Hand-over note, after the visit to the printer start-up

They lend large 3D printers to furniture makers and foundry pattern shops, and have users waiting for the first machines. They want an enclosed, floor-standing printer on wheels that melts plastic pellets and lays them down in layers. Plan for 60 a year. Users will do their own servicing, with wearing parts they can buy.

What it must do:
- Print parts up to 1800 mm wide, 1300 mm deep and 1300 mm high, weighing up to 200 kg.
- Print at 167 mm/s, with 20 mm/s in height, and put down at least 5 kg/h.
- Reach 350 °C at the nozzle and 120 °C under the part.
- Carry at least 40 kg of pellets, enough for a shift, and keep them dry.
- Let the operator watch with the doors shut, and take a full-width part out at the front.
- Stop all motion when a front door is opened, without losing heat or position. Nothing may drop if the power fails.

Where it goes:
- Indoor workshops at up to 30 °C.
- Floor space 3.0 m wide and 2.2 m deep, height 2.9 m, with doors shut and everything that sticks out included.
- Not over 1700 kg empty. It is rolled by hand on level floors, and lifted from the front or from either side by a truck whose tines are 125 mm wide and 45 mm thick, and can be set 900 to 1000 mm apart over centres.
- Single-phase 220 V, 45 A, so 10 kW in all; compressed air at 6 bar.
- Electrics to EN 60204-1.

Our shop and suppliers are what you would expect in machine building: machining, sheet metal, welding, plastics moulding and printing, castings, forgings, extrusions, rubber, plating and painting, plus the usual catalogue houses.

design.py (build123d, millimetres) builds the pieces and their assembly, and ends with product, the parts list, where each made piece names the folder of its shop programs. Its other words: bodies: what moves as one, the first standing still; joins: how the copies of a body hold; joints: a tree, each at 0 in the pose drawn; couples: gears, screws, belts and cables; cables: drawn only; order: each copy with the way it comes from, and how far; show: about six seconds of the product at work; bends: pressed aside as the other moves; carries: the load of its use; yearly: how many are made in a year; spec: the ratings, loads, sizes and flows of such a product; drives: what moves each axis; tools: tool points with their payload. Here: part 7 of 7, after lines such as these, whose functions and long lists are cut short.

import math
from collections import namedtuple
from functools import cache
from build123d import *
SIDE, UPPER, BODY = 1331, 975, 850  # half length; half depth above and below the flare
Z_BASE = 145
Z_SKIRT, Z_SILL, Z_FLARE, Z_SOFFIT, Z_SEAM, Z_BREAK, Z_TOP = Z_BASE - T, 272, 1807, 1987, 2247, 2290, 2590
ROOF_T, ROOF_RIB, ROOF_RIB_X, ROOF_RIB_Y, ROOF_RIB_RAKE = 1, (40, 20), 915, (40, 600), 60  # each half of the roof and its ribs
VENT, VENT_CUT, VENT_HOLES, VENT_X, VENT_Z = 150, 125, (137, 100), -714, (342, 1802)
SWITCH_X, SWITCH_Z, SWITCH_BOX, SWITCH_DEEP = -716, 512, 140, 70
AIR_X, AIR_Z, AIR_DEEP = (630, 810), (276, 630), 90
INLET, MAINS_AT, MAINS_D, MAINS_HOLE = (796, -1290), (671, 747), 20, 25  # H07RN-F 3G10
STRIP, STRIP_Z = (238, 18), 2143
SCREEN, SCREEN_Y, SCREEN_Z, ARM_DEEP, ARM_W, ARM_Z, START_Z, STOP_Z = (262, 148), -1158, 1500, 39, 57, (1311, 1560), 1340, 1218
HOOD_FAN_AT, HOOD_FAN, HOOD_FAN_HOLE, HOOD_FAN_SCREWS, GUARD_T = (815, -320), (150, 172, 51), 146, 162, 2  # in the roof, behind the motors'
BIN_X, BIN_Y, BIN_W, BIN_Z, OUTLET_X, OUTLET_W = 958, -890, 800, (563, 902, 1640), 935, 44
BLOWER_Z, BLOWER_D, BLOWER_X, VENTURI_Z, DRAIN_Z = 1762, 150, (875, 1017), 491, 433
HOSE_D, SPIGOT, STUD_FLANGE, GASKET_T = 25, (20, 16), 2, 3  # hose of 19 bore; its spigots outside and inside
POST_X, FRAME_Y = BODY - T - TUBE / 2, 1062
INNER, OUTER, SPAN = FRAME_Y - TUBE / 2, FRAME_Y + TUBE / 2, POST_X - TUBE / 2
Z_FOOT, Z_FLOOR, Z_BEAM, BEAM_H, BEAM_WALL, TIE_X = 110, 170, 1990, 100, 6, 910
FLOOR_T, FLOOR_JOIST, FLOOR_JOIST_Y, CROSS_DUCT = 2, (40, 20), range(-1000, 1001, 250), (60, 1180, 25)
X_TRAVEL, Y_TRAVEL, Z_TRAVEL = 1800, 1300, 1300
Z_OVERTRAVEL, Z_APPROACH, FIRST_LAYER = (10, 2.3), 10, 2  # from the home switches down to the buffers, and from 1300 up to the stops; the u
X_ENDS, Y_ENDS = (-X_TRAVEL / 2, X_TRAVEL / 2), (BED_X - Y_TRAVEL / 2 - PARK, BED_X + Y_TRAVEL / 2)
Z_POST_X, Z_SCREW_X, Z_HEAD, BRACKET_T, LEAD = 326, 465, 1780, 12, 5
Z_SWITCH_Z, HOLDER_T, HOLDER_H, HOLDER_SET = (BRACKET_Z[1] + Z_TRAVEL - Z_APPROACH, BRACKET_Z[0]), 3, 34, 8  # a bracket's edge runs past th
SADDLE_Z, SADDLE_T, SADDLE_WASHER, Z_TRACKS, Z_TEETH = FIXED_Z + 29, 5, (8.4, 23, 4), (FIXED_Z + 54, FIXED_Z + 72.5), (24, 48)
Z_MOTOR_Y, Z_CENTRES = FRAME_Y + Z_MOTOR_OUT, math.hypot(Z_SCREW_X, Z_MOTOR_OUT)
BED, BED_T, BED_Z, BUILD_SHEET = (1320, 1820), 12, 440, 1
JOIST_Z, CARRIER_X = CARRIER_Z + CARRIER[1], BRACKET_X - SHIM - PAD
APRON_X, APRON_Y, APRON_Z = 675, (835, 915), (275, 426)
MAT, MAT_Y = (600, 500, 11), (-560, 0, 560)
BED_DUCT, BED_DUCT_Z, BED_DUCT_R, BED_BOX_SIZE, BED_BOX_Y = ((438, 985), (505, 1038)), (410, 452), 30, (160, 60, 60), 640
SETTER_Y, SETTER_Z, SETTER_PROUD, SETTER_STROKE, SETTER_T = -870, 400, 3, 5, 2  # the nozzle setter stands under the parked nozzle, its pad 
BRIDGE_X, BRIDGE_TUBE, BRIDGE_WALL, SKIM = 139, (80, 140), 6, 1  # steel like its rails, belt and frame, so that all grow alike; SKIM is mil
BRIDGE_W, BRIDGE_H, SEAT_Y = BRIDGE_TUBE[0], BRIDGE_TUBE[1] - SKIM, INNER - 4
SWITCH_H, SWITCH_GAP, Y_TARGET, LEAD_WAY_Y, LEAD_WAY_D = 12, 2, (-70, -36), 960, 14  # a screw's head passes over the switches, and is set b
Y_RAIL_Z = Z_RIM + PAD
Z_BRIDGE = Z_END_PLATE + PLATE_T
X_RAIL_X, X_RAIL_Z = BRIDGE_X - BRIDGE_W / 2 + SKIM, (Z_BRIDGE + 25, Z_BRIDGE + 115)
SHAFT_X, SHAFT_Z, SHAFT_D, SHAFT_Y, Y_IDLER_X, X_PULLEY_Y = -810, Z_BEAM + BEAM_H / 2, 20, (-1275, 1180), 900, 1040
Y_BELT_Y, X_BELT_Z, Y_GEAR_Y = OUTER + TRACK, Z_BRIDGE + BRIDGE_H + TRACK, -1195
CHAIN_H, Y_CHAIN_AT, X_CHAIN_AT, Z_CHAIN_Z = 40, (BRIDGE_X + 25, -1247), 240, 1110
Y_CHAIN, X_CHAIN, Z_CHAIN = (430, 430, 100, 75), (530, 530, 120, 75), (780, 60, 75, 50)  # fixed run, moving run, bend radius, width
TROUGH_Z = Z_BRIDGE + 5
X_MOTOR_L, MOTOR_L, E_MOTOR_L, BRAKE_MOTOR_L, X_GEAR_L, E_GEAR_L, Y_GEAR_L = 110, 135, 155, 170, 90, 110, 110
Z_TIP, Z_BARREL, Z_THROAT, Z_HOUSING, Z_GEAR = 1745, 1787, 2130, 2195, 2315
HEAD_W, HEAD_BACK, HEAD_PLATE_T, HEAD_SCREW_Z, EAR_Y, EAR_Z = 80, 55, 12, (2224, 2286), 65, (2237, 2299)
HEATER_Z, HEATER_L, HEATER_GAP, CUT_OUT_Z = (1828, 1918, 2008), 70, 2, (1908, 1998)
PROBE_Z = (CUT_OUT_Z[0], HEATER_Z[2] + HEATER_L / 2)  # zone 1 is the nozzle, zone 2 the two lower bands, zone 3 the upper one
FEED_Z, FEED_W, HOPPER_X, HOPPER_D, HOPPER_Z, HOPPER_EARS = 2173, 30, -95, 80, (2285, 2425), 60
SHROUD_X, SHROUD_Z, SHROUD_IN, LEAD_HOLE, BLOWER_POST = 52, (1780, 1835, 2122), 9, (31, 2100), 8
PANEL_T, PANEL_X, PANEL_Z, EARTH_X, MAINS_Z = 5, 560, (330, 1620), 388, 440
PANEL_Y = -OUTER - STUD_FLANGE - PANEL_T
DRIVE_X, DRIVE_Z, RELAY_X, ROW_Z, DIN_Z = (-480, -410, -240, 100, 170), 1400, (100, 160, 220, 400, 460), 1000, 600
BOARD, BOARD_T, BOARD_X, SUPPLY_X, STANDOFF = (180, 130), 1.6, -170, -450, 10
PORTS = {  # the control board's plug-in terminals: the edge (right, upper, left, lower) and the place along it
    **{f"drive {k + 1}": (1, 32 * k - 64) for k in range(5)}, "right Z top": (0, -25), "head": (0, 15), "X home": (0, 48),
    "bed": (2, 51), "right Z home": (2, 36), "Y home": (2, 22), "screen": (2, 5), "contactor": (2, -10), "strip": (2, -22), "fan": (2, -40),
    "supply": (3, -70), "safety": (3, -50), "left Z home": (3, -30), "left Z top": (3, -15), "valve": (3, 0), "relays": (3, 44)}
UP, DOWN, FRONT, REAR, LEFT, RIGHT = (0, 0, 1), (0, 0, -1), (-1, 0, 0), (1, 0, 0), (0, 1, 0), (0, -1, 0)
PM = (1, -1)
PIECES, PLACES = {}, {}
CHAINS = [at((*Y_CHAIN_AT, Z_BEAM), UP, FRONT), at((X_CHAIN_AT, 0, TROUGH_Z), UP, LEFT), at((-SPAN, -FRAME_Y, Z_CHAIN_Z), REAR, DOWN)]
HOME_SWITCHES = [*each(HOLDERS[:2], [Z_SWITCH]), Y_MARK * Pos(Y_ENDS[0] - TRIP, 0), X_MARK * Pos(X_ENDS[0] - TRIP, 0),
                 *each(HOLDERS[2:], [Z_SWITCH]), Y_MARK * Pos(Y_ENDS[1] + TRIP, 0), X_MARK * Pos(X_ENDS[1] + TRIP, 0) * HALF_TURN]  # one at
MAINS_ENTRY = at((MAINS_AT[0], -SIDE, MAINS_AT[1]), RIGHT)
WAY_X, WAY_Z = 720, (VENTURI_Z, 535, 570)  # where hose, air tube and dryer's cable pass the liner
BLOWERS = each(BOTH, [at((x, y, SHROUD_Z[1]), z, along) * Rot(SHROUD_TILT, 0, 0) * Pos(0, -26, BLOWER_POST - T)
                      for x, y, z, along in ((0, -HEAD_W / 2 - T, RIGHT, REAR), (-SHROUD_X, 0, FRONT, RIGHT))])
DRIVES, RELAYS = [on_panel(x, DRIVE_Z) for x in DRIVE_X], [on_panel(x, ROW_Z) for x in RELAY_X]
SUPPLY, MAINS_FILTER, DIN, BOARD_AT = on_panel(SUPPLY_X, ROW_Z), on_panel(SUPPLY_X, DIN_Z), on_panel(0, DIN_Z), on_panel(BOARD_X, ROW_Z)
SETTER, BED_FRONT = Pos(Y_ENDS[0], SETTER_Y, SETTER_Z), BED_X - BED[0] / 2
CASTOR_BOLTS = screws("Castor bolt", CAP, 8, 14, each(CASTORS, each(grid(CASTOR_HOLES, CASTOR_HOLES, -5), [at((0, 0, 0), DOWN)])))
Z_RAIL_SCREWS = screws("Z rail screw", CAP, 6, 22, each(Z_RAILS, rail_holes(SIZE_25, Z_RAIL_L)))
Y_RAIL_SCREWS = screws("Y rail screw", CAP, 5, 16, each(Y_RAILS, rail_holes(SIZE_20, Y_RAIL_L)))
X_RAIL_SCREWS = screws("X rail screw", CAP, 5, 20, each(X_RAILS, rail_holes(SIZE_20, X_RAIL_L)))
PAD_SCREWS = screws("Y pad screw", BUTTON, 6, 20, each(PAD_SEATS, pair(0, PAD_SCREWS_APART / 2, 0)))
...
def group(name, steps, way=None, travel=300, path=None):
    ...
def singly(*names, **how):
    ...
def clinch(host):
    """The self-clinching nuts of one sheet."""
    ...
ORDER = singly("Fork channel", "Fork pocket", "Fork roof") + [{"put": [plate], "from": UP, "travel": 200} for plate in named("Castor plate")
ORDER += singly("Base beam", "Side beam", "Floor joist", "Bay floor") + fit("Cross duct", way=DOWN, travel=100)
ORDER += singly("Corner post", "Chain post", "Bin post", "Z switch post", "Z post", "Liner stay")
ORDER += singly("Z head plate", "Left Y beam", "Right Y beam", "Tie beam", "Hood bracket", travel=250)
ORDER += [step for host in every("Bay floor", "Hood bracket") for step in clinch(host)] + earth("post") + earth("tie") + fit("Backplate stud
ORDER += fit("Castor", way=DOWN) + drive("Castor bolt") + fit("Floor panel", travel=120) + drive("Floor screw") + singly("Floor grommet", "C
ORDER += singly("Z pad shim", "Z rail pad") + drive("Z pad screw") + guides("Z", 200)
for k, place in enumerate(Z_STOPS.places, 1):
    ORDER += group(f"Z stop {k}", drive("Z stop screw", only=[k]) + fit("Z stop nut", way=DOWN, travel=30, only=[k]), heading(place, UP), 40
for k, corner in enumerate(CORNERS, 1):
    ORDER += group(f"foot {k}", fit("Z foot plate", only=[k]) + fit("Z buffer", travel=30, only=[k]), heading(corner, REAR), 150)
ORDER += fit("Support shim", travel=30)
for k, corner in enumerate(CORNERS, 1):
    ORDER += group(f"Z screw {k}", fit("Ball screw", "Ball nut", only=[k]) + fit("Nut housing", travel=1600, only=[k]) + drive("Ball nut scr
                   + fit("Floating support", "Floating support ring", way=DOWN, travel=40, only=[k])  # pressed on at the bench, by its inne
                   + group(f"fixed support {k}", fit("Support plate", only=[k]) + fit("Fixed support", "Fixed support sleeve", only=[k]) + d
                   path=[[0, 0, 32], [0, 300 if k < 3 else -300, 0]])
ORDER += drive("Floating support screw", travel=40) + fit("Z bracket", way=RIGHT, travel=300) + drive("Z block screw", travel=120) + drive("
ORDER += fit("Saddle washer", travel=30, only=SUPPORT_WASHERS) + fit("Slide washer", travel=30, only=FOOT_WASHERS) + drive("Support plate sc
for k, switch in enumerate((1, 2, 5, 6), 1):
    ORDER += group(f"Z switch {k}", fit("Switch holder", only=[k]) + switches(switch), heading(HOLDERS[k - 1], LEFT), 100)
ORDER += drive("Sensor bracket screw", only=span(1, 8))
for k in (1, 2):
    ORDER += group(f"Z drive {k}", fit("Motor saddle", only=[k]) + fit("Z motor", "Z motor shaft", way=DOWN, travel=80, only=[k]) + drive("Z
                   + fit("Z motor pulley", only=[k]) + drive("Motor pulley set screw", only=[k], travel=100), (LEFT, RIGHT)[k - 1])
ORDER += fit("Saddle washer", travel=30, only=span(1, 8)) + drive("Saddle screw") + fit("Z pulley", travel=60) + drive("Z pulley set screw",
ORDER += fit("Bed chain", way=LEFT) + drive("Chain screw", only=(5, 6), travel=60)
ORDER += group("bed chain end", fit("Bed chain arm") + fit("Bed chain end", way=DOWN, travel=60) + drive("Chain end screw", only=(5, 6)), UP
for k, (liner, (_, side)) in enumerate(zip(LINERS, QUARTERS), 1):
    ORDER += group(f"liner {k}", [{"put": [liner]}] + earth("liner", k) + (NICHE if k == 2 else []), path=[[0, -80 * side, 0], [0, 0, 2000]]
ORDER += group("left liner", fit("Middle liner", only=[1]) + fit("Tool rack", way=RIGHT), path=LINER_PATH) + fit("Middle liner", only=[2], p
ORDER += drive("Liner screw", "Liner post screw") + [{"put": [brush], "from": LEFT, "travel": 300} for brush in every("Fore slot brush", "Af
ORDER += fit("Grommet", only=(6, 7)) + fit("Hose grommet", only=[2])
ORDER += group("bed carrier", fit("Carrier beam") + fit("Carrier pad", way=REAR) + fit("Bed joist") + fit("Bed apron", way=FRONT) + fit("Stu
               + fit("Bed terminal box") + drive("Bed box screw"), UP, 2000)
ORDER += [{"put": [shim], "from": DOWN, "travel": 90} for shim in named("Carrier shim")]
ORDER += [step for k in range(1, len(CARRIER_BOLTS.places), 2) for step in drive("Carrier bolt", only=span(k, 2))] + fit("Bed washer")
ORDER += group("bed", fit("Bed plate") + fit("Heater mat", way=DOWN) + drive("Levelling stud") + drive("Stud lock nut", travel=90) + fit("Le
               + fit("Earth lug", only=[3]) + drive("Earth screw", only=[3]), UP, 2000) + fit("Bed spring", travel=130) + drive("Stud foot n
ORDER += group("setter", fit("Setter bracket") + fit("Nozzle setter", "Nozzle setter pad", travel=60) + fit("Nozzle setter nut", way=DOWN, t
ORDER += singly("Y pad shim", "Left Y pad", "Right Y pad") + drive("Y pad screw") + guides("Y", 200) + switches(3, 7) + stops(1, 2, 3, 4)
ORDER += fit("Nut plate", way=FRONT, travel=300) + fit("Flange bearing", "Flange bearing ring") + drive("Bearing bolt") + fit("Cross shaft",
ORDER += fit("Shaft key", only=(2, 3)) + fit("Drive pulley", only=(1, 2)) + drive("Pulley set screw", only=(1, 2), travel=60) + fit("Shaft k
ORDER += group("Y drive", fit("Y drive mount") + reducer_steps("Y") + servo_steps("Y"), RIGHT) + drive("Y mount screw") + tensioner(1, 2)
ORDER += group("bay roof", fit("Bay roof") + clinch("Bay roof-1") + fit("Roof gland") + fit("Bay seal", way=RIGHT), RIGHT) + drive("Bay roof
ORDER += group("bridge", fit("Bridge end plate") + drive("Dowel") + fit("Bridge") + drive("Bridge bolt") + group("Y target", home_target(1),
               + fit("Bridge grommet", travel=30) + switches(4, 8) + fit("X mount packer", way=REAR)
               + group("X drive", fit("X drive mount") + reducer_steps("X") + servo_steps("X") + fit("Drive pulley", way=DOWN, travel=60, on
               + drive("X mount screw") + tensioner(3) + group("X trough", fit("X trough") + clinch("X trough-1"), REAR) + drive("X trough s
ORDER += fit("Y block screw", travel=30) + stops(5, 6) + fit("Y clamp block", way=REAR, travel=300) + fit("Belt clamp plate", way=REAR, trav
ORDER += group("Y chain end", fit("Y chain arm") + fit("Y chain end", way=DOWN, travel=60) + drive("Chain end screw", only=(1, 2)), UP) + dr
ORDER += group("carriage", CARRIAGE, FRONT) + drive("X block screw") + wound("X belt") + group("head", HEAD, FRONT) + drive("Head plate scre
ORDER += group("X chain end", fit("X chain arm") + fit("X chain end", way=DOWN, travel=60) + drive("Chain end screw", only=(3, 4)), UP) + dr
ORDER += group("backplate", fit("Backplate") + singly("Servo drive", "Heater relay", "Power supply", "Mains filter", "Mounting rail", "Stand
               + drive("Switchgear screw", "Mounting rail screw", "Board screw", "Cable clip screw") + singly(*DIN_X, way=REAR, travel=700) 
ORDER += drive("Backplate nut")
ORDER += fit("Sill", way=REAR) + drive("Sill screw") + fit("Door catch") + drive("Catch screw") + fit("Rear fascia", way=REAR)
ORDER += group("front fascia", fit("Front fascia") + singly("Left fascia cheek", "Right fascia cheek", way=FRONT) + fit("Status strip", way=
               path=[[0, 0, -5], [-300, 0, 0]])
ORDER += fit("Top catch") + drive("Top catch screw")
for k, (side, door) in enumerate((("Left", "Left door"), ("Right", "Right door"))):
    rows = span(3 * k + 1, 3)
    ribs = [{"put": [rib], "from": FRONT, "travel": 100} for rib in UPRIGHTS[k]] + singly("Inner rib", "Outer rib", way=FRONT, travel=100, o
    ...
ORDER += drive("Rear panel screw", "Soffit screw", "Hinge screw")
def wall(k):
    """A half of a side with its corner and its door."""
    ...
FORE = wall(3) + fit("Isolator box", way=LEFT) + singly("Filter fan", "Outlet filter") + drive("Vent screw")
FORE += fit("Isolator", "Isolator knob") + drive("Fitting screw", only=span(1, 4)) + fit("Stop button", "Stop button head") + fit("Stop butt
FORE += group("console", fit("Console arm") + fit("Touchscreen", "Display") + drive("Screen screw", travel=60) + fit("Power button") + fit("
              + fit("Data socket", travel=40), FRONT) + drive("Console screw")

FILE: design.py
AFT = wall(4) + singly("Air box", "Inlet box", way=LEFT) + fit("Cord grip") + fit("Grommet", only=(1, 2)) + fit("Filter regulator", "Gauge dial") + fit("Air valve")
AFT += drive("Fitting screw", only=span(5, 4)) + fit("Air inlet", path=[(0, 0, -18.5), (0, -80, 0)]) + fit("Air inlet nut", travel=40)
ORDER += group("left side", wall(1) + group("left front", wall(2), FRONT) + drive("Seam screw", only=span(5, 4)), LEFT, 500)
ORDER += group("right side", FORE + group("right rear", AFT, REAR) + drive("Seam screw", only=span(1, 4)), RIGHT, 500) + drive("Skin screw")

ORDER += group("bin", fit("Bin back") + fit("Lance stay", way=REAR) + fit("Dryer lance", travel=1000) + fit("Air diffuser", way=REAR) + fit("Bin shell", way=REAR) + fit("Bin outlet", way=DOWN)
               + singly("Door stud", "Door gasket", "Cleaning door", "Star knob") + fit("Venturi", way=DOWN) + drive("Venturi screw") + singly("Hose nipple", "Air jet") + fit("Hose cuff", only=[1])
               + fit("Drain valve", "Drain valve lever", way=DOWN) + group("bin lid", fit("Bin lid") + fit("Lid lip", way=DOWN), UP), REAR)
ORDER += drive("Bin bolt", "Bin screw") + fit("Dryer", path=[(0, 0, 20), (250, 0, 0)]) + drive("Dryer screw")
for k in (1, 2):
    ORDER += group(f"hood end {k}", fit("Hood end", only=[k]) + clinch(f"Hood end-{k}") + fit("Hood recess", way=REAR, only=[k]) + clinch(f"Hood recess-{k}"), UP, 400)
ORDER += drive("Hood bolt")
for k in (1, 2):
    ORDER += group(f"hood side {k}", singly("Hood side", "Inset ledge", "Blue inset", only=[k]) + clinch(f"Hood side-{k}") + clinch(f"Blue inset-{k}")
                   + drive("Inset screw", only=span(3 * k - 2, 3)), (RIGHT, LEFT)[k - 1])
ORDER += fit("Hood screw", only=(1, 2, 3, 8, 9, 10), path=[(0, 0, 20), (-60, 0, 0)]) + fit("Hood screw", only=(*span(4, 4), *span(11, 4)), path=[(0, 0, 20), (0, 170, 0)])
for k in (1, 2):
    ORDER += group(f"roof {k}", fit("Roof panel", only=[k]) + fit("Roof rib", only=(2 * k - 1, 2 * k)) + fit("Fan guard", only=[3 - k]) + (fit("Hood fan", way=DOWN) if k == 2 else [])
                   + drive("Fan guard screw", only=span(5 - 2 * k, 2)) + (drive("Fan guard nut") if k == 1 else []), UP)
ORDER += drive("Roof screw")


# ---- Cables, tubes and the pellet hose
def cable(d, finish, *way):
    """Runs through these corners, each rounded to its own radius (a fourth number) or to 3.3 diameters.
    A name among them is the body that carries the following ones."""
    body, bodies, points, radii, through = "frame", [], [], [], []
    for item in way:
        if isinstance(item, str):
            body = item
        else:
            bodies, points, radii = bodies + [body], points + [Vector(*item[:3])], radii + [item[3] if len(item) > 3 else 3.3 * d]
    legs = [b - a for a, b in zip(points, points[1:])]
    backs = [0] + [r * math.tan(math.radians(a.get_angle(b) / 2)) for a, b, r in zip(legs, legs[1:], radii[1:])] + [0]
    room = [min(1, (leg.length - 1) / max(a + b, 1)) for leg, a, b in zip(legs, backs, backs[1:])]
    for k, (body, p) in enumerate(zip(bodies, points)):
        before, after = max(k - 1, 0), min(k, len(legs) - 1)
        back = backs[k] * min(room[before], room[after])
        for leg, side in ((legs[before], -1), (legs[after], 1))[back < 0.5:]:
            through.append([body, [round(v, 1) for v in p + leg.normalized() * back * side], [round(v, 3) for v in leg.normalized()]])
    return {"d": d, "finish": finish, "through": through}


def twin(d, finish, body, *way):
    """Two cores side by side."""
    return [cable(d, finish, body, *[[c + side * 0.35 * d for c in p] for p in way]) for side in PM]


def in_chain(k, across, inward, moving):
    """The way through a cable chain, from its fixed end to its moving end."""
    a, b, r, _ = (Y_CHAIN, X_CHAIN, Z_CHAIN)[k]
    low, high, r = CHAIN_H / 2 + inward, CHAIN_H / 2 + 2 * r - inward, r - inward
    point = lambda x, z: spot(CHAINS[k], x, across, z)
    return [point(0, low), [*point(a + r, low), r], [*point(a + r, high), r], moving, point(a - b, high)]


def to_bridge(lane, riser):
    """Up the bay and through the Y chain. A lane is a place in the chain's section."""
    way = in_chain(0, *lane, "bridge")
    return [(riser, way[0][1], 1880), (riser, *way[0][1:]), *way]


def to_head(lane, riser):
    across, inward = lane
    way, x = to_bridge(lane, riser), X_CHAIN_AT + across
    _, y, z = way[-1]
    return way + [(x, y, z), (x, -700, z), (x, -400, TROUGH_Z + CHAIN_H / 2 - inward), *in_chain(1, -across, -inward, "head")]


def along_bridge(lane, riser, x):
    way = to_bridge(lane, riser)
    _, y, z = way[-1]
    return way + [(X_CHAIN_AT + lane[0], y, z), (X_CHAIN_AT + lane[0], -1080, z), (X_CHAIN_AT + lane[0], -960, ON_BRIDGE + 12), (x, -800, ON_BRIDGE), (x, X_RISER, ON_BRIDGE)]


def plug(k, kind):
    """Out of a plug of drive k, and on up or down in front of it."""
    dx, dz, y, z = {"mains": (-8, -60, -1280, 1240), "motor": (-14, -22, -1300, 1640), "control": (-2, 21, -1292, 1240), "encoder": (-2, 54, -1282, 1620), "torque off": (14, 12, -1285, 1240),
                    "brake": (-13, 32, -1290, 1240)}[kind]
    x = DRIVE_X[k] + dx
    return [(x, PANEL_Y - 152, DRIVE_Z + dz), (x, y, DRIVE_Z + dz), (x, y, z)]

def edge(port, out, along=0):
    """Out of a terminal at the control board's edge, along the backplate."""
    side, at = PORTS[port]
    reach = [(BOARD[side % 2] / 2 + n) * (1 if side < 2 else -1) for n in (0, out)]
    return [spot(BOARD_AT, *((at + along, r) if side % 2 else (r, at + along)), STANDOFF + 6) for r in reach]


def terminal(device, dx, top, out=50):
    """Out of the upper (1) or lower (-1) terminals of a unit on the mounting rail."""
    half = {"Control breaker": 43, "Breaker": 43, "Contactor": 61, "Safety relay": 50, "Door relay": 50, "Branch breakers": 43, "Terminal row": 33,
            "Fuse terminals": 33, "Temperature limiter": 50, "Brake relays": 43}[device]
    return [spot(DIN, DIN_X[device] + dx, top * (half + n), 25) for n in (0, out)]


def relay(k, dx, top, out=30):
    return [spot(RELAYS[k], dx, top * (29 + n), 64) for n in (0, out)]


def under_floor(dx, top=1500):
    """Down through the right bay's floor, along the cross duct, and up through the left bay's floor."""
    return [(dx, -1150, 300), (dx, -1150, IN_DUCT), (dx, 1150, IN_DUCT), (dx, 1150, top)]


def lead_of(k, out=26):
    """Into the end of switch k."""
    return [spot(HOME_SWITCHES[k - 1], x, 0, 6) for x in (-24 - out, -24)]


def in_bridge(lane, riser, side, dz):
    """Through the Y chain, and inside the bridge to the hole by one of the X switches."""
    way, z = to_bridge(lane, riser), sum(X_RAIL_Z) / 2
    x, (_, y, high) = X_CHAIN_AT + lane[0], way[-1]
    return way + [(x, y, high), (x, -1125, z + dz), (BRIDGE_X, -1125, z + dz), (BRIDGE_X, side * LEAD_WAY_Y, z), (X_RAIL_X - 12, side * LEAD_WAY_Y, z)]


def to_bed(across, z, low):
    """Through the bed chain and the duct, to the bed's terminal box."""
    (x0, y0), (x1, y1) = BED_DUCT
    way, y = in_chain(2, across, 0, "bed"), across - FRAME_Y
    return [(30 - SPAN, y, 1280), *way, (way[-1][0], y, z), (-x1 - 25, -y1, z), (-x0, -y1, z, BED_DUCT_R), (-x0, 45 - y0, z), (-450, -900, low), (-450, -BED_BOX_Y - BED_BOX_SIZE[0] / 2, low)]

def mat_lead(k):
    """From its fuse in the box, under the joists, to the underside of mat k."""
    x, y, _ = spot(PLACES["Heater mat"][k])
    lane, y = -CARRIER_X - 10 - 8 * k, y + 70 + 15 * (k % 2)
    return cable(6, SILICONE, "bed", (lane, BED_BOX_SIZE[0] / 2 - BED_BOX_Y, 340), (lane, y, 340), (lane, y, 390), (x, y, 390), (x, y, BED_Z - BED_T - MAT[2]))


def bonds(k):
    """The earth leads of one quarter: frame to wall, wall to side door and to liner, frame to front door or rear panel."""
    i, j = QUARTERS[k - 1]
    tail = lambda kind, reach: spot(EARTH_STUDS[kind][k - 1], reach, 0, 4)
    points = lambda *rows: [(i * x, j * y, z) for x, y, z in rows]
    hatch = next(f"{name} door" for name, (_, _, quarter) in HATCHES.items() if quarter == k)
    end = {2: "left door", 3: "right door"}.get(k, "frame")
    return [cable(4, EARTH, tail("post", 22), tail("post", 42), *points((Z_POST_X, 1300, 1722), (Z_POST_X, 1300, 1950)), tail("wall", 80), tail("wall", 22)),
            cable(4, EARTH, tail("wall", -22), tail("wall", -60), *points((90, 1265, 1930), (90, 1265, 1830)), hatch, tail("hatch", 65), tail("hatch", 22)),
            cable(4, EARTH, tail("liner", 22), tail("liner", 60), *points((630, 1260, 1700), (560, 1285, 1930), (240, 1308, 1930)), tail("wall", 50), tail("wall", 22)),
            cable(4, EARTH, tail("tie", 22), tail("tie", 60), *points((803, 930, 2005), (803, 930, 1870)), end, *points((830, 915, 1870), (820, 930, 1965)), tail("end", 50), tail("end", 22))]


POWER, BRAID, MOTOR, ENCODER, SIGNAL, EARTH, AIR = "black rubber", "white glass fibre", "orange plastic", "green plastic", "grey plastic", "#9acd32 plastic", "#202020 plastic"
SILICONE, TYPE_K = "#b5482a rubber", "#2e8b57 plastic"
IN_DUCT, X_RISER, Y_RISER = Z_BASE - CROSS_DUCT[2] + 8, OUTER + 20, -1183  # the risers stand clear of all that moves
Z_PLUG, E_PLUG, ON_ROOF = (SADDLE_Z - 123, SADDLE_Z - 156), [Z_GEAR + E_GEAR_L + E_MOTOR_L - back for back in (47, 14)], Z_BEAM + 6  # a motor's power and encoder sockets
ON_BRIDGE, HEAD_Z = Z_BRIDGE + BRIDGE_H + 6, TROUGH_Z + CHAIN_H / 2 + 2 * X_CHAIN[2]
BOX_TOP, BOX_Y, GEAR_Y, RELAY_Y, MAINS_Y = FEED_Z + 37, -HEAD_W / 2 - 18, PANEL_Y - 25, PANEL_Y - 64, PANEL_Y - MAINS_D / 2 - 1

# Supply rails and what they feed:
#   220 V AC, 45 A: cord grip - isolator - 50 A breaker with residual-current trip - filter - contactor - branch breakers, on 10 mm2; neutral and earth on the terminal row.
#     The installer's cable (3 x 10 mm2) comes in at the cord grip, and is drawn from there on
#     Five servo drives (Z right, Z left, Y, X, E; to 6 A each, 18 A peak, a 10 A breaker each): an orange 1.5 mm2 motor cable
#     and a green encoder cable each. Five solid state relays: nozzle and two barrel zones (0.9, 4.5 and 2.3 A on one 10 A breaker; one cable to the head's terminal box, and back through two
#     thermal cut-outs), bed (22 A on 25 A: two 180 C silicone cables of 3 x 2.5 mm2 to its terminal box, and from there a 5 A fuse and a 0.75 mm2 silicone lead for each mat), dryer (4.5 A on 6 A).
#   Earth: own leads to backplate and frame, from the frame to each wall, end liner, door and rear panel, and in their cables to motors, dryer, feed throat and bed plate.
#     Hood, middle and upper liners and bin carry nothing live, and are bonded by their screws on faces that are masked from the powder.
#   24 V DC, 14.6 A (4.2 A drawn), from the power supply, which is fed ahead of the contactor through its own 6 A breaker, by two leads:
#     To the control board (3 A fuse, 2.2 A): both safety relays, touchscreen, status strip, sensors, and, on steady 24 V, the bay fan and the throat cooler.
#     To the fuse terminals: each Z brake (0.45 A on 1 A, through the contact of its brake relay and a lead of its own), hood fan (0.85 A on 2 A), temperature limiter (0.5 A fuse).
#     A brake relay's coil has its plus from a contact of the door relay and its return through its drive's brake output: either one closes the brake.
#     Board outputs, all off while it is in reset: step, direction and servo-on for each drive, the five relays, the contactor's coil (dropped when a zone overheats or a relay sticks),
#     air valve and part blowers (signal cable to the head's terminal box, with a pair for the blowers and another for throat cooler and level sensor).
#     Board inputs: the drives' alarm chain, the four Z switches (one input each), the X and the Y switches (one input an axis), the safety relays' state, bed thermistor and nozzle setter
#     (one cable from the bed), level sensor, and three thermocouples on type K extension cable all the way, so that their cold junction lies at the amplifiers.
#   Z homes on the lower switches, each side by itself. From the upper ones on the bed creeps at 2 mm/s, and the hot nozzle is touched off on the setter for the first layer's height.
#   Overheating: the nozzle heater's second thermocouple has its own cable to the temperature limiter, whose contact lies in the contactor's coil lead; the barrel has its two cut-outs.
#   Cooling: the bay is shut by its roof and the slots' brushes, and its filter fan keeps it above the chamber's pressure. The hood fan's thermostat holds the air round the X and E motors under 40 C.
#   Alarm chain: the five drives' alarm contacts lie in series and feed all servo-on inputs. If one drive trips or loses its supply, all stop and both Z brakes close.
#   Stop circuit, two channels: stop button - safety relay - temperature limiter - contactor (drives and heaters), air valve, and the door relay's supply.
#     Door switches - door relay - safe torque off of all five drives; the Z brakes close, the heaters stay on and the encoders keep count.
#     Neither relay closes again until the power button outside is pressed and let go; the contactor's mirror contact lies in the safety relay's reset loop.
#     Behind the front doors, which have these switches, and the side doors, which have keys, belts and pulleys run bare.
#   Air, 6 bar: inlet - filter-regulator - valve - jet, which blows pellets from the bin through the hose to the hopper.
CABLES = [
    cable(MAINS_D, POWER, spot(MAINS_ENTRY, 0, 0, 3), spot(MAINS_ENTRY, 0, 0, -86), (550, -1245, 660), (550, -1190, MAINS_Z), (440, MAINS_Y, MAINS_Z), (-520, MAINS_Y, MAINS_Z), (-600, -1160, 400),
          (SWITCH_X, -1205, 400), (SWITCH_X, -1205, SWITCH_Z - 27)),
    *twin(6.3, POWER, "frame", (SWITCH_X + 27, -1205, SWITCH_Z), (-400, -1205, SWITCH_Z - 20), (-300, GEAR_Y, SWITCH_Z - 20), *terminal("Breaker", 0, -1, 65)[::-1]),
    *twin(6.3, POWER, "frame", *terminal("Breaker", 0, 1, 80), (SUPPLY_X, GEAR_Y, DIN_Z + 123), (SUPPLY_X, GEAR_Y, DIN_Z + 72)),
    *twin(6.3, POWER, "frame", (SUPPLY_X, GEAR_Y, DIN_Z - 72), (SUPPLY_X, GEAR_Y, DIN_Z - 135), *terminal("Contactor", -15, -1, 74)[::-1]),
    *twin(6.3, POWER, "frame", *terminal("Contactor", -15, 1, 50), (-70, GEAR_Y - 50, DIN_Z + 111), (20, GEAR_Y - 110, DIN_Z + 60), (20, GEAR_Y - 110, DIN_Z - 110), *terminal("Branch breakers", 0, -1, 67)[::-1]),
    cable(6, EARTH, *terminal("Terminal row", 40, -1, 40), (EARTH_X + 70, GEAR_Y, DIN_Z - 73), (EARTH_X + 70, PANEL_Y - 4, DIN_Z), (EARTH_X + 20, PANEL_Y - 4, DIN_Z)),
    cable(6, EARTH, *terminal("Terminal row", 40, 1, 60), (560, GEAR_Y - 60, DIN_Z + 93), spot(MAINS_ENTRY, 0, 0, -86), spot(MAINS_ENTRY, 0, 0, 3)),  # the supply cable's earth core
    cable(6, EARTH, *terminal("Terminal row", 25, 1, 110), (Z_POST_X, GEAR_Y, 830), (Z_POST_X, GEAR_Y, 1612), *[spot(EARTH_STUDS["post"][3], x, 0, 4) for x in (-40, -22)]),
    *[lead for k in (1, 2, 3, 4) for lead in bonds(k)],
    cable(6, POWER, *terminal("Contactor", 15, 1, 75), *terminal("Terminal row", -30, 1, 103)[::-1]),
    cable(4, POWER, *terminal("Breaker", -20, 1, 35), *terminal("Control breaker", 0, 1, 35)[::-1]),
    cable(5, POWER, *terminal("Control breaker", 0, -1, 35), (-340, GEAR_Y - 20, DIN_Z - 78), (-340, GEAR_Y - 20, DIN_Z + 213), (SUPPLY_X - 30, PANEL_Y - 22, DIN_Z + 213), spot(SUPPLY, -30, -92, 22)),
    cable(4, POWER, spot(SUPPLY, 30, -92, 22), spot(SUPPLY, 30, -140, 22), *edge("supply", 75)[::-1]),
    cable(4, SIGNAL, *edge("safety", 150), *terminal("Safety relay", -6, 1, 135)[::-1]),
    cable(4, SIGNAL, *terminal("Safety relay", -6, -1, 40), *terminal("Temperature limiter", -7, -1, 40)[::-1]),
    cable(4, SIGNAL, *terminal("Temperature limiter", 0, -1, 50), *terminal("Contactor", 25, -1, 39)[::-1]),
    cable(5, POWER, spot(SUPPLY, 15, -92, 22), spot(SUPPLY, 15, -165, 22), *terminal("Fuse terminals", 0, 1, 202)[::-1]),
    cable(4, POWER, *terminal("Fuse terminals", 9, -1, 25), (-263, GEAR_Y - 45, DIN_Z - 115), (269, GEAR_Y - 45, DIN_Z - 125), *terminal("Temperature limiter", 7, -1, 75)[::-1]),
    # brakes
    *[cable(4, POWER, *terminal("Fuse terminals", 6 * k - 9, -1, 48 - 10 * k), *terminal("Brake relays", dx + 4, -1, 38 - 10 * k)[::-1]) for k, dx in enumerate(BRAKE_DX)],
    *[cable(3, SIGNAL, *terminal("Door relay", 7, -1, 25 + 6 * k), (-20, GEAR_Y - 60, DIN_Z - 95 - 6 * k), (-300, GEAR_Y - 60, DIN_Z - 95 - 6 * k), *terminal("Brake relays", dx - 4, -1, 52 + 6 * k)[::-1]) for k, dx in enumerate(BRAKE_DX)],
    *[cable(3, SIGNAL, *terminal("Brake relays", dx - 4, 1, 35), *[(DIN_X["Brake relays"] + dx - 4, -1225, z) for z in (740, 1150)], *plug(k, "brake")[::-1]) for k, dx in enumerate(BRAKE_DX)],
    cable(4, POWER, *terminal("Brake relays", BRAKE_DX[0] + 4, 1, 50), (-308, -1170, 760), (-308, -1170, 1640), (-240, -1190, Z_PLUG[0] + 7), (-150, -Z_MOTOR_Y, Z_PLUG[0] + 7), (-52, -Z_MOTOR_Y, Z_PLUG[0] + 7)),
    cable(4, POWER, *terminal("Brake relays", BRAKE_DX[1] + 4, 1, 50), (-290, -1260, 693), (-40, -1260, 450), *under_floor(-16), (130, 1155, 1620), (130, Z_MOTOR_Y, Z_PLUG[0] + 7), (52, Z_MOTOR_Y, Z_PLUG[0] + 7)),
    cable(4, SIGNAL, *edge("contactor", 90), (-350, -1175, 780), *terminal("Contactor", 30, 1, 119)[::-1]),
    cable(4, SIGNAL, *terminal("Safety relay", 8, 1, 30), *terminal("Door relay", -2, 1, 30)[::-1]),
    *[cable(4, SIGNAL, *terminal("Door relay", 2 * k, 1, 50 + 8 * k), (10 * k - 70, -1235, 800), (10 * k - 70, -1235, 1130), *plug(k, "torque off")[::-1]) for k in range(5)],
    *[cable(6, POWER, *terminal("Branch breakers", 18 * k - 63, 1, 60 + 9 * k), (10 * k - 20, -1215, 800), (10 * k - 20, -1215, 1150), *plug(k, "mains")[::-1]) for k in range(5)],
    *[cable(6, SIGNAL, *edge(f"drive {k + 1}", 50), *plug(k, "control")[::-1]) for k in range(5)],
    *[cable(5, POWER, *terminal("Branch breakers", (23, 27, 31, 45, 63)[k], 1, 50), (RELAY_X[k] - 12, RELAY_Y, 860), *relay(k, -12, -1)[::-1]) for k in range(5)],
    *[cable(4, SIGNAL, *edge("relays", 30 + 4 * k, 7 * k - 14), (0, RELAY_Y, 905 - 4 * k), (RELAY_X[k] + 12, RELAY_Y, 905 - 4 * k), relay(k, 12, -1)[0]) for k in range(5)],
    # servos
    cable(8, MOTOR, *plug(0, "motor"), (-420, -1200, Z_PLUG[0]), (-240, -1200, Z_PLUG[0]), (-150, -Z_MOTOR_Y, Z_PLUG[0]), (-52, -Z_MOTOR_Y, Z_PLUG[0])),
    cable(6, ENCODER, *plug(0, "encoder"), (-420, -1180, Z_PLUG[1]), (-220, -1180, Z_PLUG[1]), (-130, -Z_MOTOR_Y, Z_PLUG[1]), (-50, -Z_MOTOR_Y, Z_PLUG[1])),
    cable(8, MOTOR, *plug(1, "motor")[:2], (-424, -1300, 800), *under_floor(-10), (140, Z_MOTOR_Y, 1620), (140, Z_MOTOR_Y, Z_PLUG[0]), (52, Z_MOTOR_Y, Z_PLUG[0])),
    cable(6, ENCODER, *plug(1, "encoder")[:2], (-412, -1282, 820), (-100, -1282, 480), *under_floor(0), (110, 1165, 1600), (110, Z_MOTOR_Y, Z_PLUG[1]), (50, Z_MOTOR_Y, Z_PLUG[1])),
    cable(8, MOTOR, *plug(2, "motor"), (-722, Y_RISER, 1900), (-722, Y_RISER, 2238), (-722, Y_GEAR_Y - 45, 2238), (SHAFT_X + 52, Y_GEAR_Y - 40, 2238)),
    cable(6, ENCODER, *plug(2, "encoder"), (-735, Y_RISER, 1880), (-735, Y_RISER, 2271), (-735, Y_GEAR_Y - 40, 2271), (SHAFT_X + 50, Y_GEAR_Y - 40, 2271)),
    cable(8, MOTOR, *plug(3, "motor"), *along_bridge((-23, 7), 230, BRIDGE_X + 6), (BRIDGE_X + 6, X_RISER, 2527), (BRIDGE_X + 6, X_PULLEY_Y + 42, 2527)),
    cable(6, ENCODER, *plug(3, "encoder"), *along_bridge((-23, -7), 244, BRIDGE_X - 5), (BRIDGE_X - 5, X_RISER, 2560), (BRIDGE_X - 5, X_PULLEY_Y + 40, 2560)),
    cable(8, MOTOR, *plug(4, "motor"), *to_head((-1, 7), 230), (X_CHAIN_AT - 1, -120, HEAD_Z + 7), (0, -120, E_PLUG[0]), (0, -52, E_PLUG[0])),
    cable(6, ENCODER, *plug(4, "encoder"), *to_head((-1, -7), 244), (X_CHAIN_AT - 1, -135, HEAD_Z - 7), (0, -135, E_PLUG[1]), (0, -50, E_PLUG[1])),
    # head
    cable(9, POWER, *relay(1, 0, 1, 120), (260, -1200, 1230), *to_head((-12, 7), 230), (X_CHAIN_AT - 12, -85, HEAD_Z + 7), (15, -85, HEAD_Z + 7), (15, BOX_Y, 2310), (15, BOX_Y, BOX_TOP)),
    *[cable(4, POWER, *relay(k, 0, 1, 40), (RELAY_X[1], RELAY_Y, ROW_Z + 69), (RELAY_X[1], RELAY_Y, ROW_Z + 110)) for k in (0, 2)],
    cable(8, SIGNAL, *edge("head", 100), (40, -1140, 1200), (280, -1190, 1270), *to_head((-12, -7), 244), (X_CHAIN_AT - 12, -100, HEAD_Z - 7), (-15, -100, HEAD_Z - 7), (-15, BOX_Y, 2310), (-15, BOX_Y, BOX_TOP)),
    cable(5, TYPE_K, *edge("head", 110, 10), (50, -1140, 1190), (290, -1180, 1260), *to_head((-17.5, 0), 216), (X_CHAIN_AT - 17.5, -72, HEAD_Z), (0, -72, HEAD_Z), (0, BOX_Y, 2310), (0, BOX_Y, BOX_TOP)),
    cable(3, TYPE_K, *terminal("Temperature limiter", 0, 1, 60), (300, -1160, 800), (300, -1160, 1260), *to_head((-29, 11), 223), (X_CHAIN_AT - 29, -62, HEAD_Z + 11), (7, -62, HEAD_Z + 11),
          (7, BOX_Y - 8, 2310), (7, BOX_Y - 8, BOX_TOP)),
    *[cable(4, BRAID, "head", (31 - 3 * k, BOX_Y, BOX_TOP - 40), (31 - 3 * k, BOX_Y, LEAD_HOLE[1] - 3), (38 - 4 * k, -30, LEAD_HOLE[1] - 3), (38 - 4 * k, -30, z + 54), (38, -8, z + 54)) for k, z in enumerate(HEATER_Z)],
    *[cable(2, BRAID, "head", *[(x, y, z + 16) for x, y in ((37, -8), (37, -18), (46, -14), (46, 14), (37, 18), (37, 8))]) for z in HEATER_Z],  # from half to half
    cable(4, BRAID, "head", (33, BOX_Y + 4, BOX_TOP - 40), (33, BOX_Y + 4, LEAD_HOLE[1]), (34, -36, LEAD_HOLE[1]), (44, -31, LEAD_HOLE[1] - 20), (44, -31, SHROUD_Z[1] + 10), (27, -24, FLATS_Z + 10),
          (27, -6, FLATS_Z + 10)),  # the nozzle's heater and its two thermocouples
    *[cable(2, BRAID, "head", *way) for way in (  # the heaters' common lead, through both cut-outs
        [(24, BOX_Y, BOX_TOP - 40), (24, BOX_Y, LEAD_HOLE[1]), (25, -35, LEAD_HOLE[1]), (23, -35, CUT_OUT_Z[1]), spot(CUT_OUTS.places[1], 13, 0, 8)],
        [spot(CUT_OUTS.places[1], -13, 0, 8), (-23, -34, CUT_OUT_Z[1]), (-23, -34, CUT_OUT_Z[0]), spot(CUT_OUTS.places[0], -13, 0, 8)],
        [spot(CUT_OUTS.places[0], 13, 0, 8), (22, -37, CUT_OUT_Z[0]), (26, -37, LEAD_HOLE[1] - 10), (26, -48, LEAD_HOLE[1] + 3), (22, BOX_Y + 5, LEAD_HOLE[1] + 12), (22, BOX_Y + 5, BOX_TOP - 40)])],
    cable(3, EARTH, "head", (33, BOX_Y + 8, BOX_TOP - 18), (46, BOX_Y + 8, BOX_TOP - 18), spot(EARTH_LUGS[1], 35, 0, 2), spot(EARTH_LUGS[1], 22, 0, 2)),
    cable(4, SIGNAL, "head", (-29, BOX_Y + 8, BOX_TOP), (-29, BOX_Y + 8, 2230), (-50, -38, 2230), (-50, 78, 2230), (-50, 78, 2200), spot(COOLER, 30, 10, 38)),
    *[core for k, z in enumerate(PROBE_Z) for core in twin(1.2, BRAID, "head", (29 - 3 * k, BOX_Y + 8, BOX_TOP - 40), (29 - 3 * k, BOX_Y + 8, LEAD_HOLE[1] + 4), (38 - 3 * k, -36, LEAD_HOLE[1] + 4),
                                                           (47, -22, LEAD_HOLE[1] + 4), (47, -22, z), (49, -10, z), (49, 0, z), (45, 0, z))],
    cable(4, SIGNAL, "head", (-25, BOX_Y, BOX_TOP), (-25, -66, 2300), (-45, -66, 2505), (HOPPER_X, 12, 2505), (HOPPER_X, 12, HOPPER_Z[1] + 60)),
    *[core for fan, bends in zip(BLOWERS, ([(-40, -46, 1880)], [(-57, -20, 1880)], [(-57, 46, 1880)], [(-57, -46, 1885), (57, -46, 1885)]))
      for core in twin(1.2, SIGNAL, "head", (-33, BOX_Y, BOX_TOP - 30), (-57, BOX_Y, BOX_TOP - 30), (-57, -46, 1900), *bends, spot(fan, 0, 45, 5), spot(fan, 0, 21, 5))],
    # bed
    *[cable(10, SILICONE, *relay(3, dx, 1, 130), (380 + dx, -1230 - dx, 1200), (-600, -1230 - dx, 1200), *to_bed(*lane)) for dx, lane in ((-6, (8, 419, 318)), (6, (-5, 431, 333)))],
    cable(4, SILICONE, *edge("bed", 50), (-330, -1160, 1160), (-600, -1160, 1180), *to_bed(-15, 443, 346)),
    *[mat_lead(k) for k in range(len(PLACES["Heater mat"]))],
    cable(4, SILICONE, "bed", spot(SETTER, 0, 0, -14), (Y_ENDS[0], SETTER_Y, APRON_Z[0] - 12), (-520, SETTER_Y, APRON_Z[0] - 12), (-457, -790, 305), (-457, -BED_BOX_Y - BED_BOX_SIZE[0] / 2, 305)),
    cable(4, EARTH, "bed", (-459, -BED_BOX_Y - BED_BOX_SIZE[0] / 2, 353), (-462, -880, 353), (-450, -885, 424), spot(EARTH_LUGS[2], 22, 0, 3)),
    # switches, console and lights
    cable(4, SIGNAL, *edge("right Z top", 45), (-35, -1150, 1100), (-120, -1150, 1600), (-500, -1130, 1640), (-500, -1125, Z_SWITCH_Z[0]), *lead_of(2)),
    cable(4, SIGNAL, *edge("right Z home", 70), (-355, -1150, 900), (-355, -1150, 300), (-500, -1135, Z_SWITCH_Z[1]), *lead_of(6)),
    cable(4, SIGNAL, *edge("left Z top", 130), (-20, -1250, 740), (-20, -1250, 450), *under_floor(8), (500, 1150, 1600), (500, 1125, Z_SWITCH_Z[0]), *lead_of(1)),
    cable(4, SIGNAL, *edge("left Z home", 140), (-10, -1250, 730), (-10, -1250, 450), *under_floor(13, Z_SWITCH_Z[1]), (500, 1135, Z_SWITCH_Z[1]), *lead_of(5)),
    cable(4, SIGNAL, *edge("Y home", 70), (-340, -1140, 1600), (-672, -1205, 1850), (-715, -1118, 1950), (-715, -1118, Y_RAIL_Z + 6), *lead_of(3, 20)),
    cable(4, SIGNAL, *edge("Y home", 80, -4), (-350, -1150, 1600), (-640, -1205, 1850), (-690, -1118, 1940), (-690, -1118, ON_ROOF), (645, -1118, ON_ROOF), (645, -1118, Y_RAIL_Z + 6), *lead_of(7, 20)),
    cable(4, SIGNAL, *edge("X home", 80), (20, -1140, 1210), (290, -1190, 1290), *in_bridge((-29, 0), 258, -1, 0), lead_of(4)[1]),
    cable(4, SIGNAL, *edge("X home", 70, 4), (10, -1140, 1220), (280, -1200, 1300), *in_bridge((-6.5, 0), 270, 1, 12), lead_of(8)[1]),
    cable(5, SIGNAL, *edge("screen", 80), (-370, -1160, 1130), (-760, SCREEN_Y, 1400), (-868, SCREEN_Y, 1400), (-868, SCREEN_Y, SCREEN_Z), (-BODY - ARM_DEEP, SCREEN_Y, SCREEN_Z)),
    *[cable(3, SIGNAL, spot(place, 0, 0, -16), spot(place, 0, 0, -35 - 4 * k), (-865, SCREEN_Y + 7 + 4 * k, SCREEN_Z - 30), (-865, SCREEN_Y + 3, SCREEN_Z + 3 * k), (-BODY - ARM_DEEP, SCREEN_Y + 3, SCREEN_Z + 3 * k))
      for k, place in enumerate(PLACES["Data socket"])],
    cable(4, SIGNAL, *terminal("Door relay", -8, 1, 170), (-620, -1190, 845), (-760, SCREEN_Y + 5, 1402), (-858, SCREEN_Y + 5, 1402), (-854, SCREEN_Y, START_Z), (-863, SCREEN_Y, START_Z)),
    cable(5, SIGNAL, *terminal("Safety relay", 6, 1, 160), (-620, -1180, 830), (-740, SCREEN_Y, STOP_Z), (46 - BODY, SCREEN_Y, STOP_Z)),
    cable(4, SIGNAL, *terminal("Door relay", 0, -1, 80), (-10, -1141, 300), (0, -1141, 250), (0, -1141, IN_DUCT + 7), (-16, -45, IN_DUCT + 7), (-30, -45, 158), (-750, -45, 158), (-750, -45, 186), (-816, -25, 186)),
    cable(4, SIGNAL, *edge("strip", 100), (-370, -1150, 1100), (-580, -1150, 1250), (-690, -1200, 1800), (-750, Y_RISER, 1940), (-750, Y_RISER, STRIP_Z), (-905, -1150, STRIP_Z), (-905, 0, STRIP_Z), (-945.5, 0, STRIP_Z)),
    cable(4, SIGNAL, *edge("fan", 60), (-340, -1160, 860), (-610, -1200, 780), (-610, -1295, VENT_Z[0]), (VENT_X + 62.3, -1295, VENT_Z[0])),
    cable(4, POWER, *terminal("Fuse terminals", 3, -1, 20), (-269, -1205, DIN_Z - 53), (-269, -1205, 760), (-600, -1190, 1100), (-670, -1130, 1800), (-670, -1130, ON_ROOF), (780, -1130, ON_ROOF), (925, -1290, ON_ROOF),
          (925, -1290, 2290), (925, -1100, Z_TOP - 30), (925, HOOD_FAN_AT[1], Z_TOP - 30), (HOOD_FAN_AT[0] + HOOD_FAN[0] / 2, HOOD_FAN_AT[1], Z_TOP - 30)),
    cable(4, SIGNAL, *edge("valve", 110), *terminal("Safety relay", 0, 1, 100)[::-1]),
    cable(4, SIGNAL, *terminal("Safety relay", 0, -1, 60), (-20, -1190, 490), (500, -1195, 520), (660, -1205, 556), (708, -1205, 556), (708, -1285, 556), (708, -1285, 625), (789, -1256, 625), (789, -1256, 612)),
    cable(6, POWER, *relay(4, 0, 1, 60), (600, -1140, ROW_Z + 89), (WAY_X, -1080, WAY_Z[2]), (WAY_X, -950, WAY_Z[2]), (790, BIN_Y, 700), (790, BIN_Y, BLOWER_Z - 40), (BLOWER_X[0], BIN_Y, BLOWER_Z - 40)),
    # air and pellets
    cable(6, AIR, (*INLET, AIR_Z[0] + 9), (*INLET, 330), (720, -1312, 300), (659, -1267, 310), (659, -1267, 370)),
    cable(6, AIR, (731, -1267, 426), (731, -1267, 456), (781, -1256, 486), (781, -1256, 518)),
    cable(6, AIR, (715, -1256, 550), (668, -1256, 550), (668, -1300, 520), (708, -1300, 520), (708, -1200, 520), (WAY_X, -1060, WAY_Z[1]), (WAY_X, -935, WAY_Z[1]), (790, -935, VENTURI_Z), (962, -935, VENTURI_Z), (962, -908, VENTURI_Z)),
    cable(HOSE_D, "#b8c4cc plastic", spot(PLACES["Hose cuff"][0], 0, 0, 36), (WAY_X, BIN_Y, VENTURI_Z), (WAY_X, -1160, VENTURI_Z), (590, -1190, 680), (590, -1190, 1600), *to_head((18, 0), 300),
          (X_CHAIN_AT + 18, -190, HEAD_Z), (HOPPER_X, -190, HOPPER_Z[1] + 28), spot(PLACES["Hose cuff"][1], 0, 0, 36)),
]

Z_TOUCH = Z_TIP - BED_Z - BUILD_SHEET  # here the sheet would meet the cold nozzle

product = {
    "name": "Enclosed pellet 3D printer, build volume 1800 x 1300 x 1300",
    "yearly": 60,
    "pieces": PIECES,
    "bodies": BODIES,
    "joins": JOINS,
    "joints": JOINTS,
    "couples": COUPLES,
    "bends": [["Fore slot brush-1", "Z bracket-3"], ["Fore slot brush-1", "Bed duct-1"], ["Aft slot brush-1", "Z bracket-4"]],
    "drives": DRIVEN,
    "tools": [{"on": "Nozzle-1", "at": [0, 0, Z_TIP], "payload_kg": 0.5}, {"on": "Bed plate-1", "at": [0, 0, BED_Z], "payload_kg": 200}],
    "cables": CABLES,
    "order": ORDER,
    "show": [{"move": {"drain": 90, "isolator": 90}, "seconds": 0.3}, {"move": {"Z": Z_TRAVEL - Z_APPROACH, "X": SETTER_Y, "Y": Y_ENDS[0]}, "seconds": 1.2},
             {"move": {"Z": Z_TOUCH - SETTER_PROUD}, "seconds": 0.3}, {"move": {"X": -700, "Y": -500, "Z": Z_TRAVEL - Z_APPROACH}, "seconds": 0.4}, {"move": {"Z": Z_TOUCH - FIRST_LAYER}, "seconds": 0.2},
             {"move": {"X": 700, "E": 360}, "seconds": 1, "steady": True}, {"move": {"Y": 500, "E": 630}, "seconds": 0.8, "steady": True},
             {"move": {"X": -700, "E": 990}, "seconds": 1, "steady": True}, {"move": {"Y": -500, "E": 1260, "Z": Z_TOUCH - 2 * FIRST_LAYER}, "seconds": 0.8, "steady": True},
             {"move": {"X": 0, "Y": 0, "Z": 400, "left door": 90, "right door": 90}, "seconds": 1.2}],
    "carries": [{"on": ["Bed plate-1"], "newtons": 2000}],
    "spec": {"size": [2 * UPPER, 2 * SIDE, Z_TOP + ROOF_T + ROOF_RIB[1]], "grams": 1300000, "volts": 220, "watts": 10000,
             "hot": {**dict.fromkeys(every("Band heater", "Nozzle heater"), 350), **dict.fromkeys(named("Heater mat"), 120)},
             "loads": [{"joint": "E", "newton_metres": 43}, {"in": "Barrel-1", "bar": 100}],
             "flows": [{"of": "pellets", "bar": 0, "in": [HOPPER_X, -12, HOPPER_Z[0] + 60], "out": [0, 0, Z_TIP + 2], "bore": 1.5},
                       {"of": "air", "bar": 6, "in": [OUTLET_X + 18, BIN_Y, VENTURI_Z], "out": [OUTLET_X - 52, BIN_Y, VENTURI_Z], "bore": 2}]},
}
